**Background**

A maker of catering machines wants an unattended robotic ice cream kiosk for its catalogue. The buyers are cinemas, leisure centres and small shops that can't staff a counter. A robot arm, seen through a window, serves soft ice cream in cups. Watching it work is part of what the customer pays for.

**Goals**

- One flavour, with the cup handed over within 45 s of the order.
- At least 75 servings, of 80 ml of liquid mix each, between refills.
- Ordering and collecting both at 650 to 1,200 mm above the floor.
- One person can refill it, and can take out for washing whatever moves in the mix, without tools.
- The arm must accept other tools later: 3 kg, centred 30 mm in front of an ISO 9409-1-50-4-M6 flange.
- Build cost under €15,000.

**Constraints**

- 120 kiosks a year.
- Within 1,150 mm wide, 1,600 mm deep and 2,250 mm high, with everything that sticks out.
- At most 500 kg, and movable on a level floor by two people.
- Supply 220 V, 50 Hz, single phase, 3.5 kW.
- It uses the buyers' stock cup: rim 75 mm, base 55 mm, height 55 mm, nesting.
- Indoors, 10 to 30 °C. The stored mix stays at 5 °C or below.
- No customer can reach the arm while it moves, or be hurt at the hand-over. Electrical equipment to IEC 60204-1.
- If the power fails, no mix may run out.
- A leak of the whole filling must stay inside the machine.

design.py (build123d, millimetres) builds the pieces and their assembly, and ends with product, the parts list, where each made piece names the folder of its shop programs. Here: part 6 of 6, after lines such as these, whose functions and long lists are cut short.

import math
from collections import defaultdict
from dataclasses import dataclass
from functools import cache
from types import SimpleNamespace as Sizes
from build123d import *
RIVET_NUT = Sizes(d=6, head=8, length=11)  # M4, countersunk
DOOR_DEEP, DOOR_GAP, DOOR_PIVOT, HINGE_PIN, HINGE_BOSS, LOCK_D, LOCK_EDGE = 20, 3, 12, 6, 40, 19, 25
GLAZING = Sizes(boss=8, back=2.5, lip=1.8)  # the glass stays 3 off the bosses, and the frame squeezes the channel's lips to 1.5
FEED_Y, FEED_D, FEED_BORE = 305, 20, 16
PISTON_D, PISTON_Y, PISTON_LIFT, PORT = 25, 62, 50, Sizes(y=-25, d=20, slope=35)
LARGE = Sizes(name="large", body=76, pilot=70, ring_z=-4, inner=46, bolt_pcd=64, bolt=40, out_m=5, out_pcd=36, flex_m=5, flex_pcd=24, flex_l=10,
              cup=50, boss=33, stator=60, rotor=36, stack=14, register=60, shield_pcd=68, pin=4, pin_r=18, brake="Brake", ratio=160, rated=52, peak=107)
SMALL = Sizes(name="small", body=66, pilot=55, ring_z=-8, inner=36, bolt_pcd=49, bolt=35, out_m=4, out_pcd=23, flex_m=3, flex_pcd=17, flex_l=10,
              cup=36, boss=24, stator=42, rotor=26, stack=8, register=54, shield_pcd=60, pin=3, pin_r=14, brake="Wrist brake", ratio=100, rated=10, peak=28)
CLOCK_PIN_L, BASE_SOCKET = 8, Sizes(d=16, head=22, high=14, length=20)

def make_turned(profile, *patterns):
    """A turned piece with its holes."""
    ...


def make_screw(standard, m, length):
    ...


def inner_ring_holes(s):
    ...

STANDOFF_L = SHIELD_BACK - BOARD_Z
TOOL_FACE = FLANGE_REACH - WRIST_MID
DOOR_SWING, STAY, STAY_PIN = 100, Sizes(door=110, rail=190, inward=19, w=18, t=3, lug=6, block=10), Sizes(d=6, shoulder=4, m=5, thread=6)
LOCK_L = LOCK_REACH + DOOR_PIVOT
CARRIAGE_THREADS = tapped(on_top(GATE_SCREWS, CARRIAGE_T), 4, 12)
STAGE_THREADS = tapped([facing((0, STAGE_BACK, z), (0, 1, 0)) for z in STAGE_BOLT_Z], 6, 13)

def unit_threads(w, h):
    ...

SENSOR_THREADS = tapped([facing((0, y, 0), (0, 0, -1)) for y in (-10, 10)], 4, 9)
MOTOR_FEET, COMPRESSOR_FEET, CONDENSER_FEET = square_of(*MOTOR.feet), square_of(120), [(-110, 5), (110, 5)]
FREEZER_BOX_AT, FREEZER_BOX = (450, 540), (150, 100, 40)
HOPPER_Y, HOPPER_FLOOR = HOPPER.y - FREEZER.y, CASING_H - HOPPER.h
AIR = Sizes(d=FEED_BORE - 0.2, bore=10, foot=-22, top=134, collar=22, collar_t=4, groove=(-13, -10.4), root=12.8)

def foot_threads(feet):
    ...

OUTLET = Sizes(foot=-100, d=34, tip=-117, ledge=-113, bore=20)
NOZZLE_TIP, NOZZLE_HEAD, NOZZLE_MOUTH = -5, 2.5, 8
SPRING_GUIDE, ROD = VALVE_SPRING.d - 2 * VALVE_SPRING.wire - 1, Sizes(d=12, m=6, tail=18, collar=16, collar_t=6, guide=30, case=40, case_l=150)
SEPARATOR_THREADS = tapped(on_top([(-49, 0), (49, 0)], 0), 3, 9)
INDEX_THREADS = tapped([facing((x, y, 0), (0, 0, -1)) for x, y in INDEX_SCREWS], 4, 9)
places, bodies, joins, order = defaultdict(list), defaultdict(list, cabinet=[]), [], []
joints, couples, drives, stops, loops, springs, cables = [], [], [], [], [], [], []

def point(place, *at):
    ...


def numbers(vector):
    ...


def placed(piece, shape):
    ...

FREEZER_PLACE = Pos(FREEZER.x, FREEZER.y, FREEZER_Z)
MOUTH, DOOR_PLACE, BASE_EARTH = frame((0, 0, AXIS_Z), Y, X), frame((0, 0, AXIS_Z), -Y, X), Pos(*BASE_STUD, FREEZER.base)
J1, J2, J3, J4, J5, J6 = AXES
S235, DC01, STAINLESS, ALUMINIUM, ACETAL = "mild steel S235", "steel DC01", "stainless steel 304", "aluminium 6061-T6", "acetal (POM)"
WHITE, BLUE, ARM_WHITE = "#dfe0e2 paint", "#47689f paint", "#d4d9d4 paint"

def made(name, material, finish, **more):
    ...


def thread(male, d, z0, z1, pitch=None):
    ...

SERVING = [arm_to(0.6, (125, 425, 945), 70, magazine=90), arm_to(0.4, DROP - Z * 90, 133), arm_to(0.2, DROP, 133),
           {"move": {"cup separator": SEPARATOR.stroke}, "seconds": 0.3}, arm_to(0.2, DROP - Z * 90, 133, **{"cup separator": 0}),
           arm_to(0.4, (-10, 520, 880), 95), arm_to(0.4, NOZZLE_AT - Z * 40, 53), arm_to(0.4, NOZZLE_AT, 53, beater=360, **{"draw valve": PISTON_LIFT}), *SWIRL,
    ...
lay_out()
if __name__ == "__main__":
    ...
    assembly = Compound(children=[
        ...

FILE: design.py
        *placed("Set screw M3x4", make_turned([(0, -4), (1.5, -4, 0.3), (1.5, 0), (0, 0)])),  # Set screw M3x4
        *placed("Cover screw", make_screw("ISO7380", 3, 8)),  # Cover screw
        *placed("Cap screw M3x6", make_screw("ISO4762", 3, 6)),  # Cap screw M3x6
        *placed("Cap screw M3x10", make_screw("ISO4762", 3, 10)),  # Cap screw M3x10
        *placed("Cap screw M3x12", make_screw("ISO4762", 3, 12)),  # Cap screw M3x12
        *placed("Cap screw M3x35", make_screw("ISO4762", 3, 35)),  # Cap screw M3x35
        *placed("Cap screw M3x40", make_screw("ISO4762", 3, 40)),  # Cap screw M3x40
        *placed("Cap screw M4x16", make_screw("ISO4762", 4, 16)),  # Cap screw M4x16
        *placed("Cap screw M4x30", make_screw("ISO4762", 4, 30)),  # Cap screw M4x30
        *placed("Cap screw M5x10", make_screw("ISO4762", 5, 10)),  # Cap screw M5x10
        *placed("Cap screw M5x12", make_screw("ISO4762", 5, 12)),  # Cap screw M5x12
        *placed("Cap screw M5x40", make_screw("ISO4762", 5, 40)),  # Cap screw M5x40
        *placed("Cap screw M6x10", make_screw("ISO4762", 6, 10)),  # Cap screw M6x10
        *placed("Cap screw M6x12", make_screw("ISO4762", 6, 12)),  # Cap screw M6x12
        *placed("Cap screw M6x16", make_screw("ISO4762", 6, 16)),  # Cap screw M6x16
        *placed("Cap screw M8x16", make_screw("ISO4762", 8, 16)),  # Cap screw M8x16
        *placed("Button screw M4x6", make_screw("ISO7380", 4, 6)),  # Button screw M4x6
        *placed("Button screw M4x8", make_screw("ISO7380", 4, 8)),  # Button screw M4x8
        *placed("Button screw M4x10", make_screw("ISO7380", 4, 10)),  # Button screw M4x10
        *placed("Button screw M4x12", make_screw("ISO7380", 4, 12)),  # Button screw M4x12
        *placed("Button screw M4x16", make_screw("ISO7380", 4, 16)),  # Button screw M4x16
        *placed("Button screw M4x25", make_screw("ISO7380", 4, 25)),  # Button screw M4x25
        *placed("Countersunk screw M3x8", make_screw("ISO10642", 3, 8)),  # Countersunk screw M3x8
        *placed("Countersunk screw M6x16", make_screw("ISO10642", 6, 16)),  # Countersunk screw M6x16
    ])

    product = {
        "name": "Robotic soft-serve kiosk",
        "yearly": 120,
        "pieces": {
            "Post": made("Post", S235, WHITE),
            "Front post": made("Front post", S235, WHITE),
            "Front side rail": made("Front side rail", S235, WHITE),
            "Rear side rail": made("Rear side rail", S235, WHITE),
            "Cross rail": made("Cross rail", S235, WHITE),
            "Door rail": made("Door rail", S235, WHITE),
            "Hinge rail": made("Hinge rail", S235, WHITE),
            "Freezer rail": made("Freezer rail", S235, WHITE),
            "Gate post": made("Gate post", S235, WHITE),
            "Panel post": made("Panel post", S235, WHITE),
            "Pedestal": made("Pedestal", S235, WHITE),
            "Pedestal top": made("Pedestal top", S235, WHITE),
            "Castor plate": made("Castor plate", S235, WHITE),
            "Door stop": made("Door stop", S235, WHITE),
            "Switch pad": made("Switch pad", S235, WHITE),
            "Floor": made("Floor", S235, WHITE),
            "Front skin": made("Front skin", DC01, BLUE),
            "Left skin": made("Left skin", DC01, BLUE),
            "Right skin": made("Right skin", DC01, BLUE),
            "Roof": made("Roof", DC01, WHITE),
            "Rear header": made("Rear header", DC01, WHITE),
            "Ceiling": made("Ceiling", DC01, WHITE),
            "Back wall": made("Back wall", DC01, "#b4b2ba paint"),
            "Baffle": made("Baffle", DC01, "black paint"),
            "Kick strip": made("Kick strip", DC01, WHITE),
            "Left shroud": made("Left shroud", DC01, WHITE),
            "Right shroud": made("Right shroud", DC01, WHITE),
            "Shroud tab": made("Shroud tab", DC01, WHITE),
            "Side door": made("Side door", DC01, WHITE),
            "Upper rear door": made("Upper rear door", DC01, WHITE),
            "Lower rear door": made("Lower rear door", DC01, WHITE),
            "Pane frame": made("Pane frame", DC01, WHITE),
            "Door stay": made("Door stay", STAINLESS, "stainless steel"),
            "Stay lug": made("Stay lug", S235, WHITE),
            "Stay block": made("Stay block", S235, WHITE),
            "Bracket cheek": made("Bracket cheek", DC01, WHITE),
            "Bracket plate": made("Bracket plate", DC01, WHITE),
            "Bracket backing": made("Bracket backing", DC01, WHITE),
            "Bracket foot": made("Bracket foot", S235, WHITE),
            "Electrical panel": made("Electrical panel", "galvanised steel DX51D", "zinc steel"),
            "Deck": made("Deck", STAINLESS, "#34332f paint"),
            "Deck trim": made("Deck trim", STAINLESS, "stainless steel"),
            "Drain pipe": made("Drain pipe", STAINLESS, "stainless steel"),
            "Freezer drain": made("Freezer drain", STAINLESS, "stainless steel"),
            "Catch pan": made("Catch pan", STAINLESS, "stainless steel"),
            "Pan end": made("Pan end", STAINLESS, "stainless steel"),
            "Pan front": made("Pan front", STAINLESS, "stainless steel"),
            "Cup seat": made("Cup seat", STAINLESS, "stainless steel"),
            "Freezer base": made("Freezer base", STAINLESS, "stainless steel"),
            "Freezer sill": made("Freezer sill", STAINLESS, "stainless steel"),
            "Freezer front": made("Freezer front", STAINLESS, "stainless steel"),
            "Freezer side": made("Freezer side", STAINLESS, "stainless steel"),
            "Freezer rear": made("Freezer rear", STAINLESS, "stainless steel"),
            "Service cover": made("Service cover", STAINLESS, "stainless steel"),
            "Exhaust duct": made("Exhaust duct", STAINLESS, "stainless steel"),
            "Duct seal": made("Duct seal", "foam", "black rubber"),
            "Freezer top": made("Freezer top", STAINLESS, "stainless steel"),
            "Hopper": made("Hopper", STAINLESS, "stainless steel"),
            "Barrel": made("Barrel", STAINLESS, "stainless steel"),
            "Barrel end": made("Barrel end", STAINLESS, "stainless steel"),
            "Front flange": made("Front flange", STAINLESS, "stainless steel"),
            "Bulkhead": made("Bulkhead", STAINLESS, "stainless steel"),
            "Feed tube": made("Feed tube", STAINLESS, "stainless steel"),
            "Probe well": made("Probe well", STAINLESS, "stainless steel"),
            "Air tube": made("Air tube", STAINLESS, "stainless steel"),
            "Drain spout": made("Drain spout", STAINLESS, "stainless steel"),
            "Beater shaft": made("Beater shaft", STAINLESS, "stainless steel"),
            "Beater spider": made("Beater spider", STAINLESS, "stainless steel"),
            "Beater flight": made("Beater flight", STAINLESS, "stainless steel"),
            "Auger hub": made("Auger hub", STAINLESS, "stainless steel"),
            "Seal collar": made("Seal collar", STAINLESS, "stainless steel"),
            "Auger flight": made("Auger flight", STAINLESS, "stainless steel"),
            "Valve yoke": made("Valve yoke", STAINLESS, "stainless steel"),
            "Spring seat": made("Spring seat", STAINLESS, "stainless steel"),
            "Valve spring": made("Valve spring", STAINLESS, "stainless steel"),
            "Drip grid": made("Drip grid", STAINLESS, "stainless steel"),
            "Magazine frame": made("Magazine frame", STAINLESS, "stainless steel"),
            "Arm plate": made("Arm plate", STAINLESS, "stainless steel"),
            "Hatch frame": made("Hatch frame", "acrylic", "#d5d7d2 plastic"),
            "Hatch cover": made("Hatch cover", "acrylic", "#d9dbd7 plastic"),
            "Gate": made("Gate", "acrylic", "clear"),
            "Guide spacer": made("Guide spacer", "acrylic", "clear"),
            "Guide keeper": made("Guide keeper", "acrylic", "clear"),
            "Sign face": made("Sign face", "acrylic", "#4a78bd plastic"),
            "Sign ring": made("Sign ring", "acrylic", "white plastic"),
            "Hopper lid": made("Hopper lid", "acrylic", "white plastic"),
            "Lid lip": made("Lid lip", "acrylic", "white plastic"),
            "Lid rim": made("Lid rim", "acrylic", "white plastic"),
            "Lid foam": made("Lid foam", "foam", "white plastic"),
            "Magazine disc": made("Magazine disc", "acrylic", "clear"),
            "Cup tube": made("Cup tube", "acrylic", "clear"),
            "Light ring": made("Light ring", "acrylic", "#f0a47e plastic"),
            "Top disc": made("Top disc", "acrylic", "#8d948e plastic"),
            "Arch": made("Arch", "aluminium 5052-H32", WHITE),
            "Sign rim": made("Sign rim", "aluminium 5052-H32", BLUE),
            "Sign back": made("Sign back", "aluminium 5052-H32", BLUE),
            "Scraper": made("Scraper", ACETAL, "white plastic"),
            "Thermal break": made("Thermal break", ACETAL, "white plastic"),
            "Dispensing door": made("Dispensing door", ACETAL, "black plastic"),
            "Draw piston": made("Draw piston", ACETAL, "white plastic"),
            "Star nozzle": made("Star nozzle", ACETAL, "black plastic"),
            "Drip tray": made("Drip tray", ACETAL, "black plastic"),
            "Evaporator coil": made("Evaporator coil", "copper", "copper"),
            "Hopper coil": made("Hopper coil", "copper", "copper"),
            "Wall coil": made("Wall coil", "copper", "copper"),
            "Gate block": made("Gate block", ALUMINIUM, "aluminium"),
            "Tablet housing": made("Tablet housing", ALUMINIUM, "aluminium"),
            "Large pulley": made("Large pulley", ALUMINIUM, "aluminium"),
            "Small pulley": made("Small pulley", ALUMINIUM, "aluminium"),
            "Magazine spindle": made("Magazine spindle", ALUMINIUM, "aluminium"),
            "Output flange": made("Output flange", ALUMINIUM, "aluminium"),
            "Tool flange": made("Tool flange", ALUMINIUM, "aluminium"),
            "Fork adapter": made("Fork adapter", ALUMINIUM, "aluminium"),
            "Foot": made("Foot", ALUMINIUM, ARM_WHITE),
            "Top cap": made("Top cap", ALUMINIUM, ARM_WHITE),
            "Upper arm tube": made("Upper arm tube", ALUMINIUM, ARM_WHITE),
            "Forearm tube": made("Forearm tube", ALUMINIUM, ARM_WHITE),
            "Wrist neck": made("Wrist neck", ALUMINIUM, ARM_WHITE),
            "Wrist cradle": made("Wrist cradle", ALUMINIUM, ARM_WHITE),
            "Cup fork": made("Cup fork", ALUMINIUM, WHITE),
            "Shoulder housing": made("Shoulder housing", "aluminium A356", ARM_WHITE),
            "Link housing": made("Link housing", "aluminium A356", ARM_WHITE),
            "Elbow housing": made("Elbow housing", "aluminium A356", ARM_WHITE),
            "Wrist cover": made("Wrist cover", "PA12", ARM_WHITE),
            "Tool cover": made("Tool cover", "PA12", ARM_WHITE),
            "Wrist cap": made("Wrist cap", "PA12", ARM_WHITE),
            "Joint band": made("Joint band", "silicone", "#8b908c plastic"),
            "Upper arm band": made("Upper arm band", "silicone", "#8b908c plastic"),
            "Forearm band": made("Forearm band", "silicone", "#8b908c plastic"),
            "Rotor shaft": made("Rotor shaft", "alloy steel 42CrMo4", "steel"),
            "Driver board": made("Driver board", "FR4", "green plastic"),
            "Large motor housing": made("Large motor housing", ALUMINIUM, "aluminium"),
            "Large end shield": made("Large end shield", ALUMINIUM, "aluminium"),
            "Large cable tube": made("Large cable tube", "stainless steel 303", "stainless steel"),
            "Large stator": {"bought": "frameless servo motor 60 mm, 48 V, 0.7 Nm, 3000 rpm", "finish": "copper", "grams": 230},
            "Large rotor": {"bought": "frameless servo motor 60 mm, 48 V, 0.7 Nm, 3000 rpm", "finish": "blackened steel", "grams": 70},
            "Large circular spline": {"bought": "strain wave reducer set size 20, 160:1", "finish": "steel", "grams": 240},
            "Large flexspline": {"bought": "strain wave reducer set size 20, 160:1", "finish": "steel", "grams": 45},
            "Large wave generator": {"bought": "strain wave reducer set size 20, 160:1", "finish": "steel", "grams": 75},
            "Large output bearing outer": {"bought": "crossed roller bearing with mounting holes, 70 x 16.5", "finish": "steel", "grams": 190},
            "Large output bearing inner": {"bought": "crossed roller bearing with mounting holes, 70 x 16.5", "finish": "steel", "grams": 160, "threads": [t for h in inner_ring_holes(LARGE) for t in h.threads()]},
            "Large output seal": {"bought": "lip seal 46 x 52 x 3", "finish": "black rubber", "grams": 2, "material": "rubber NBR"},
            "Small motor housing": made("Small motor housing", ALUMINIUM, "aluminium"),
            "Small end shield": made("Small end shield", ALUMINIUM, "aluminium"),
            "Small cable tube": made("Small cable tube", "stainless steel 303", "stainless steel"),
            "Small stator": {"bought": "frameless servo motor 42 mm, 48 V, 0.15 Nm, 3000 rpm", "finish": "copper", "grams": 70},
            "Small rotor": {"bought": "frameless servo motor 42 mm, 48 V, 0.15 Nm, 3000 rpm", "finish": "blackened steel", "grams": 15},
            "Small circular spline": {"bought": "strain wave reducer set size 14, 100:1", "finish": "steel", "grams": 125},
            "Small flexspline": {"bought": "strain wave reducer set size 14, 100:1", "finish": "steel", "grams": 20},
            "Small wave generator": {"bought": "strain wave reducer set size 14, 100:1", "finish": "steel", "grams": 30},
            "Small output bearing outer": {"bought": "crossed roller bearing with mounting holes, 55 x 16.5", "finish": "steel", "grams": 100},
            "Small output bearing inner": {"bought": "crossed roller bearing with mounting holes, 55 x 16.5", "finish": "steel", "grams": 85, "threads": [t for h in inner_ring_holes(SMALL) for t in h.threads()]},
            "Small output seal": {"bought": "lip seal 36 x 42 x 3", "finish": "black rubber", "grams": 2, "material": "rubber NBR"},
            "Rotor bearing inner": {"bought": "BEARING 6803"},
            "Rotor bearing outer": {"bought": "BEARING 6803"},
            "Wave washer": {"bought": "bearing preload wave washer 21 x 25.7, free height 1.6", "finish": "steel", "grams": 0.3},
            "Brake": {"bought": "spring-applied friction disc brake 42 mm, 48 V, 0.5 Nm", "finish": "blackened steel", "grams": 62},
            "Brake hub": {"bought": "spring-applied friction disc brake 42 mm, 48 V, 0.5 Nm", "finish": "steel", "grams": 12},
            "Wrist brake": {"bought": "spring-applied friction disc brake 42 mm, 48 V, 0.15 Nm", "finish": "blackened steel", "grams": 62},
            "Wrist brake hub": {"bought": "spring-applied friction disc brake 42 mm, 48 V, 0.15 Nm", "finish": "steel", "grams": 12},
            "Motor encoder ring": {"bought": "reflective optical code wheel 15 x 28 on an aluminium hub, with index", "finish": "chrome", "grams": 3},
            "Output encoder ring": {"bought": "magnetic encoder ring 9 x 19, two poles, absolute", "finish": "black plastic", "grams": 3},
            "Tube bush": {"bought": "plain polymer bush 10 x 12 x 6", "finish": "#d8c77a plastic", "grams": 1, "material": ACETAL},
            "Cable bush": {"bought": "rubber cable bush 6 x 8", "finish": "black rubber", "grams": 1, "material": "rubber"},
            "Lead sleeve": {"bought": "rubber sleeve 5.6 x 7 x 8", "finish": "black rubber", "grams": 0.2, "material": "rubber"},
            "Standoff": {"bought": "hexagon standoff M3 x 16, male and female", "finish": "brass", "grams": 2, "threads": [thread(True, 3, 0, -6), thread(False, 3, STANDOFF_L, STANDOFF_L - 7)]},
            "Status lamp": {"bought": "LED ring module 48 V 1 W", "finish": "white plastic", "grams": 8},
            "Teach button": {"bought": "push button 10 mm, 24 V", "finish": "chrome", "grams": 5},
            "Tool socket": {"bought": "M8 socket, 4 poles, 60 V, with cap and a lead fused at 1 A", "finish": "black plastic", "grams": 6},
            "Base socket": {"bought": "keyed M16 panel socket, 6 poles, 60 V 7 A a pole", "finish": "chrome", "grams": 22, "threads": [thread(True, BASE_SOCKET.d, 0, -BASE_SOCKET.length, 1.5)]},
            "Panel nut M16": {"bought": "panel nut M16 x 1.5", "finish": "brass", "grams": 4, "threads": [thread(False, BASE_SOCKET.d, 0, 4, 1.5)]},
            "Castor": {"bought": "levelling castor 63 mm, 250 kg", "finish": "#e6e2d6 paint", "grams": 1300},
            "Front pane": {"bought": "toughened glass 6 mm, cut to shape", "finish": "clear", "grams": 11300, "material": "glass"},
            "Side pane": {"bought": "toughened glass 5 mm, cut to shape", "finish": "clear", "grams": 4700, "material": "glass"},
            "Glazing channel": {"bought": "glazing channel for 5 mm glass, 10 x 8.6, cut to length", "finish": "black rubber", "grams": 150, "material": "rubber EPDM"},
            "Hinge boss": {"bought": "weld-on threaded boss M8 x 40", "finish": WHITE, "grams": 32, "material": S235, "threads": [thread(False, 8, HINGE_BOSS, 0)]},
            "Hinge pin": {"bought": "pivot screw M8 with 6 mm pin", "finish": "stainless steel", "grams": 22, "threads": [thread(True, 8, HINGE_BOSS, 15)]},
            "Stay pin": {"bought": "flat head shoulder screw M5, shoulder 6 x 4, hardened alloy steel", "finish": "zinc steel", "grams": 4, "threads": [thread(True, STAY_PIN.m, 0, -STAY_PIN.thread)]},
            "Pane boss": {"bought": "weld-on threaded boss M4 x 8", "finish": WHITE, "grams": 1.6, "material": S235, "threads": [thread(False, 4, GLAZING.boss, 0)]},
            "Thrust washer": {"bought": "nylon thrust washer 6.4 x 16 x 3", "finish": "white plastic", "grams": 1, "material": "PA6"},
            "Lock barrel": {"bought": "quarter-turn cam lock 19 mm", "finish": "chrome", "grams": 45, "threads": [thread(True, LOCK_D, 0, -LOCK_L, 1)]},
            "Lock cam": {"bought": "quarter-turn cam lock 19 mm", "finish": "chrome", "grams": 40},
            "Panel nut M19": {"bought": "panel nut M19 x 1", "finish": "zinc steel", "grams": 5, "threads": [thread(False, LOCK_D, 0, 4, 1)]},
            "Door switch": {"bought": "coded magnetic safety switch 24 V, two channels, on at 5 mm, for two M4 screws", "finish": "black plastic", "grams": 20},
            "Door magnet": {"bought": "coded magnet for a safety switch, for two M4 screws", "finish": "black plastic", "grams": 15},
            "Deck button": {"bought": "lit push button 19 mm, 24 V", "finish": "#3c7bff plastic", "grams": 25, "threads": [thread(True, LOCK_D, 0, -20, 1)]},
            "Stop button": {"bought": "emergency stop button 22 mm, two channels, 24 V", "finish": "red plastic", "grams": 60, "threads": [thread(True, 22, 0, -20, 1)]},
            "Mode switch": {"bought": "key switch 22 mm, 24 V: teach, run, reset", "finish": "chrome", "grams": 60, "threads": [thread(True, 22, 0, -20, 1)]},
            "Enabling switch": {"bought": "three-position enabling grip switch 24 V, with holding magnet and coiled lead", "finish": "yellow plastic", "grams": 210},
            "Panel nut M22": {"bought": "panel nut M22 x 1", "finish": "black plastic", "grams": 4, "threads": [thread(False, 22, 0, 5, 1)]},
            "Cable gland": {"bought": "cable gland M20", "finish": "black plastic", "grams": 15, "threads": [thread(True, 20, 0, -12, 1.5)]},
            "Panel nut M20": {"bought": "gland nut M20 x 1.5", "finish": "black plastic", "grams": 3, "threads": [thread(False, 20, 0, 5, 1.5)]},
            "Gate stage": {"bought": "lead screw linear stage, 285 stroke, stepper 24 V, with end switches", "finish": "aluminium", "grams": 1500, "threads": STAGE_THREADS.threads()},
            "Gate carriage": {"bought": "lead screw linear stage, 285 stroke, stepper 24 V, with end switches", "finish": "aluminium", "grams": 170, "threads": CARRIAGE_THREADS.threads()},
            "Gate switch": {"bought": "coded magnetic safety switch 24 V, two channels, on at 5 mm, for two M4 screws", "finish": "black plastic", "grams": 20},
            "Safety edge": {"bought": "safety edge switch 5 x 6, a contact strip that trips at 10 N, with 8k2 end resistor", "finish": "light grey plastic", "grams": 14, "material": "rubber EPDM"},
            "Gate sleeve": {"bought": "spacer sleeve 4.3 x 7 x 5.2", "finish": "stainless steel", "grams": 1},
            "Sign lamp": {"bought": "LED bar 24 V 8 W, self-adhesive", "finish": "white plastic", "grams": 70},
            "Ceiling lamp": {"bought": "LED bar 24 V 12 W, self-adhesive", "finish": "white plastic", "grams": 120},
            "UV lamp": {"bought": "ultraviolet lamp 24 V 6 W with timer, self-adhesive", "finish": "#cfd6f2 plastic", "grams": 110},
            "Tablet bezel": {"bought": "open-frame touch computer 10.1 inch, 24 V 12 W", "finish": "black plastic", "grams": 130},
            "Tablet display": {"bought": "open-frame touch computer 10.1 inch, 24 V 12 W", "finish": "#c3cde2 plastic", "grams": 480},
            "Arm controller": {"bought": "robot controller 48 V with 24 V logic, CAN, two-channel protective stop and standstill outputs, 16 inputs, 16 outputs", "finish": "dark grey paint", "grams": 2100},
            "Arm supply": {"bought": "power supply 220 V to 48 V 12.5 A", "finish": "aluminium", "grams": 1300},
            "Control supply": {"bought": "power supply 220 V to 24 V 6.5 A", "finish": "aluminium", "grams": 480},
            "Relay module": {"bought": "Ethernet relay module 24 V, 8 relays, 8 inputs", "finish": "black plastic", "grams": 300},
            "Gate driver": {"bought": "stepper driver 24 V 2 A with indexer", "finish": "black plastic", "grams": 120},
            "Valve driver": {"bought": "DC motor driver 24 V 3 A with ramps, and a holding current that a limit input selects", "finish": "black plastic", "grams": 70},
            "Router": {"bought": "5G router 24 V 8 W", "finish": "dark grey paint", "grams": 300},
            "Brake chopper": {"bought": "shunt regulator 54 V with 2200 uF and a 5 ohm 100 W resistor", "finish": "aluminium", "grams": 350},
            "Precharge module": {"bought": "inrush limiter 48 V 16 A: 6.8 ohm 25 W precharge resistor, bridged by a relay after 0.2 s", "finish": "aluminium", "grams": 120},
            "DIN rail": {"bought": "DIN rail 35 x 7.5", "finish": "zinc steel", "grams": 85},
            "Leakage breaker": {"bought": "main switch and leakage breaker 220 V 25 A 30 mA with rail clip", "finish": "light grey plastic", "grams": 220},
            "Branch breakers": {"bought": "four circuit breakers 220 V, 10 A, 6 A, 6 A, 2 A with rail clip", "finish": "light grey plastic", "grams": 440},
            "Contactor": {"bought": "safety contactor 48 V 25 A, coil 24 V, with mirror contact and rail clip", "finish": "light grey plastic", "grams": 240},
            "Second contactor": {"bought": "safety contactor 48 V 25 A, coil 24 V, with mirror contact and rail clip", "finish": "light grey plastic", "grams": 240},
            "Beater contactor": {"bought": "safety contactor 220 V 9 A, coil 24 V, with mirror contact and rail clip", "finish": "light grey plastic", "grams": 240},
            "Safety controller": {"bought": "safety controller 24 V, two-channel inputs, 8k2 edge input, six timed outputs of 2 A, with rail clip", "finish": "light grey plastic", "grams": 260},
            "Arm breaker": {"bought": "DC circuit breaker 60 V 10 A with rail clip", "finish": "light grey plastic", "grams": 120},
            "Terminal block": {"bought": "terminal block 25 A with earth terminal and rail clip", "finish": "light grey plastic", "grams": 130},
            "Earth stud": {"bought": "STUD M5x16"},
            "Lock washer": {"bought": "serrated lock washer DIN 6798 A 5.3", "finish": "zinc steel", "grams": 0.3},
            "Earth lug": {"bought": "ring terminal M5, 2.5 mm2", "finish": "brass", "grams": 1.5, "material": "copper"},
            "Nut M5": {"bought": "ISO4032 M5"},
            "Cabinet fan": {"bought": "fan 120 mm, 24 V 3 W, with filter", "finish": "black plastic", "grams": 160},
            "Cup sensor": {"bought": "photoelectric sensor 24 V", "finish": "black plastic", "grams": 25, "threads": SENSOR_THREADS.threads()},
            "Seat sensor": {"bought": "photoelectric sensor 8 mm, 24 V", "finish": "black plastic", "grams": 6},
            "Grommet": {"bought": "rubber grommet 16", "finish": "black rubber", "grams": 2, "material": "rubber"},
            "Cable entry": {"bought": "membrane cable entry for 14 cables, IP65", "finish": "black rubber", "grams": 70, "material": "rubber EPDM"},
            "Gate wiper": {"bought": "wiper strip 7 x 10, food grade, cut to length", "finish": "black rubber", "grams": 10, "material": "silicone"},
            "Well seal": {"bought": "food-grade silicone sealant, laid in place", "finish": "black rubber", "grams": 35, "material": "silicone"},
            "Push-in bush": {"bought": "rubber cable bush 9 x 12", "finish": "black rubber", "grams": 1, "material": "rubber"},
            "Service switch": {"bought": "rocker switch 24 V for the cup magazine", "finish": "black plastic", "grams": 10},
            "Barrel insulation": {"bought": "polyurethane foam resin, poured in place", "finish": "#d9c98c plastic", "grams": 850, "material": "resin"},
            "Hopper insulation": {"bought": "polyurethane foam resin, poured in place", "finish": "#d9c98c plastic", "grams": 570, "material": "resin"},
            "Temperature probe": {"bought": "temperature probe NTC 10k, 6 mm sleeve", "finish": "stainless steel", "grams": 5},
            "Level probe": {"bought": "conductive level probe with weld-in boss, sleeved in PTFE to 6 under its tip", "finish": "white plastic", "grams": 24, "material": STAINLESS},
            "Level probe tip": {"bought": "conductive level probe with weld-in boss, sleeved in PTFE to 6 under its tip", "finish": "stainless steel", "grams": 0.3, "material": STAINLESS},
            "Pressure switch": {"bought": "high-pressure cut-out switch 28 bar, 220 V, with brazing stub", "finish": "brass", "grams": 45, "material": "brass"},
            "Head switch": {"bought": "reed safety switch 24 V, two channels, for two M4 screws", "finish": "black plastic", "grams": 20},
            "Head magnet": {"bought": "MAGNET 6x2"},
            "Refrigerant valve": {"bought": "twin solenoid refrigerant valve 220 V, 8 W a coil: one inlet, two outlets, each shut without current", "finish": "brass", "grams": 330, "material": "brass"},
            "Lid knob": {"bought": "knob 26 mm with M4 insert", "finish": "black plastic", "grams": 8, "threads": [thread(False, 4, 0, 10)]},
            "Rear seal": {"bought": "beater cup seal 20 mm, food grade", "finish": "black rubber", "grams": 6, "material": "silicone"},
            "Gearbox case": {"bought": "planetary gearbox 3.5:1, 60 Nm, with weep port", "finish": "dark grey paint", "grams": 4200},
            "Gearbox output": {"bought": "planetary gearbox 3.5:1, 60 Nm, with weep port", "finish": "steel", "grams": 500},
            "Gearbox input": {"bought": "planetary gearbox 3.5:1, 60 Nm, with weep port", "finish": "steel", "grams": 600},
            "Beater motor": {"bought": "induction motor 220 V 750 W, 1400 rpm, with thermal cut-out", "finish": "#47618a paint", "grams": 9500},
            "Beater motor shaft": {"bought": "induction motor 220 V 750 W, 1400 rpm, with thermal cut-out", "finish": "steel", "grams": 2500},
            "Belt": {"bought": "endless flat belt 16 x 3, polyester cord", "finish": "black rubber", "grams": 60, "material": "rubber"},
            "Compressor": {"bought": "hermetic compressor 220 V 1100 W with overload protector and rubber mounts", "finish": "black paint", "grams": 19000, "threads": foot_threads(COMPRESSOR_FEET).threads()},
            "Condenser": {"bought": "finned condenser 370 x 420, 2.6 kW at 15 K, with 300 mm fan 220 V 70 W", "finish": "aluminium", "grams": 7500, "threads": foot_threads(CONDENSER_FEET).threads()},
            "Filter drier": {"bought": "filter drier 20 x 110", "finish": "copper", "grams": 180, "material": "copper"},

            "Freezer controller": {"bought": "freezer controller 220 V with motor relays, inputs for run, beater enabled, beater current, two probes, mix level and pressure switch, and a fault output", "finish": "light grey plastic", "grams": 450, "threads": unit_threads(*FREEZER_BOX[:2]).threads()},
            "Push rod case": {"bought": "ball screw push rod 24 V 0.8 A, 50 stroke, 300 N, not self-locking, with signal switches at both ends", "finish": "aluminium", "grams": 620},
            "Push rod": {"bought": "ball screw push rod 24 V 0.8 A, 50 stroke, 300 N, not self-locking, with signal switches at both ends", "finish": "stainless steel", "grams": 130, "threads": [thread(True, ROD.m, 0, -ROD.tail)]},
            "Door gasket": {"bought": "ORING 91x3", "material": "silicone"},
            "Piston ring": {"bought": "ORING 20x3", "material": "silicone"},
            "Top cap ring": {"bought": "ORING 78x2", "material": "rubber NBR"},
            "Air tube ring": {"bought": "ORING 12.8x2", "material": "silicone"},
            "Door stud": {"bought": "ROD M8x60", "finish": "stainless steel"},
            "Door nut": {"bought": "DIN466 M8", "finish": "stainless steel"},
            "Stainless screw": {"bought": "ISO4762 M4x12", "finish": "stainless steel"},
            "Index motor": {"bought": "geared motor 37 mm, 24 V 6 W, 5 rpm, with index switch", "finish": "zinc steel", "grams": 160, "threads": INDEX_THREADS.threads()},
            "Index shaft": {"bought": "geared motor 37 mm, 24 V 6 W, 5 rpm, with index switch", "finish": "steel", "grams": 11},
            "Separator case": {"bought": "slide cup separator for 75 mm cups with geared motor 24 V 4 W", "finish": "black plastic", "grams": 330, "threads": SEPARATOR_THREADS.threads()},
            "Separator ring": {"bought": "slide cup separator for 75 mm cups with geared motor 24 V 4 W", "finish": "white plastic", "grams": 75},
            "Spindle bush": {"bought": "flanged polymer bush 8 x 10 x 5", "finish": "#d8c77a plastic", "grams": 1, "material": ACETAL},
            "Clinch nut": {"bought": "CLINCH M4"},
            "Rivet nut": {"bought": "rivet nut M4, countersunk, knurled", "finish": "zinc steel", "grams": 1.3, "threads": [thread(False, 4, -4, -RIVET_NUT.length)]},
            "Hatch magnet": {"bought": "MAGNET 6x2"},
            "Lock nut M8": {"bought": "ISO7040 M8"},
            "Nut M8": {"bought": "ISO4032 M8"},
            "Jack stud": {"bought": "ROD M8x55", "finish": "stainless steel"},
            "Washer M4": {"bought": "ISO7089 M4"},
            "Washer M6": {"bought": "ISO7089 M6"},
            "Dowel 5x12": {"bought": "ISO2338 5x12"},
            "Dowel 6x14": {"bought": "ISO2338 6x14"},
            "Dowel 4x8": {"bought": "ISO2338 4x8"},
            "Dowel 3x8": {"bought": "ISO2338 3x8"},
            "Set screw M6x8": {"bought": "ISO4026 M6x8"},
            "Set screw M3x4": {"bought": "ISO4026 M3x4"},
            "Cover screw": {"bought": "ISO7380 M3x8", "finish": ARM_WHITE},
            "Cap screw M3x6": {"bought": "ISO4762 M3x6"},
            "Cap screw M3x10": {"bought": "ISO4762 M3x10"},
            "Cap screw M3x12": {"bought": "ISO4762 M3x12"},
            "Cap screw M3x35": {"bought": "ISO4762 M3x35"},
            "Cap screw M3x40": {"bought": "ISO4762 M3x40"},
            "Cap screw M4x16": {"bought": "ISO4762 M4x16"},
            "Cap screw M4x30": {"bought": "ISO4762 M4x30"},
            "Cap screw M5x10": {"bought": "ISO4762 M5x10"},
            "Cap screw M5x12": {"bought": "ISO4762 M5x12"},
            "Cap screw M5x40": {"bought": "ISO4762 M5x40"},
            "Cap screw M6x10": {"bought": "ISO4762 M6x10"},
            "Cap screw M6x12": {"bought": "ISO4762 M6x12"},
            "Cap screw M6x16": {"bought": "ISO4762 M6x16"},
            "Cap screw M8x16": {"bought": "ISO4762 M8x16"},
            "Button screw M4x6": {"bought": "ISO7380 M4x6"},
            "Button screw M4x8": {"bought": "ISO7380 M4x8"},
            "Button screw M4x10": {"bought": "ISO7380 M4x10"},
            "Button screw M4x12": {"bought": "ISO7380 M4x12"},
            "Button screw M4x16": {"bought": "ISO7380 M4x16"},
            "Button screw M4x25": {"bought": "ISO7380 M4x25"},
            "Countersunk screw M3x8": {"bought": "ISO10642 M3x8"},
            "Countersunk screw M6x16": {"bought": "ISO10642 M6x16"},
        },
        "bodies": dict(bodies),
        "joins": joins,
        "joints": joints,
        "stops": stops,
        "loops": loops,
        "couples": couples,
        "springs": springs,
        "drives": drives,
        "tools": [{"on": "Tool flange-1", "at": numbers(point(J6.out, 0, 0, TOOL_FACE + 30)), "payload_kg": 3}],
        "cables": cables,
        "order": order,
        "show": SERVING,
        "spec": {"grams": 420000, "volts": 220, "watts": 3500, "mates": [["Tool flange-1", "PCD 50"]],
                 "flows": [{"of": "ice cream mix", "bar": 0.5, "in": numbers(point(FREEZER_PLACE, 0, FEED_Y, HOPPER_FLOOR + AIR.top - 5)),
                            "out": numbers(point(FREEZER_PLACE * DOOR_PLACE, 0, OUTLET.ledge + NOZZLE_TIP + 2, PISTON_Y)),
                            "open": {"draw valve": PISTON_LIFT}, "shut": {"draw valve": 0}, "bore": NOZZLE_MOUTH}]},
    }
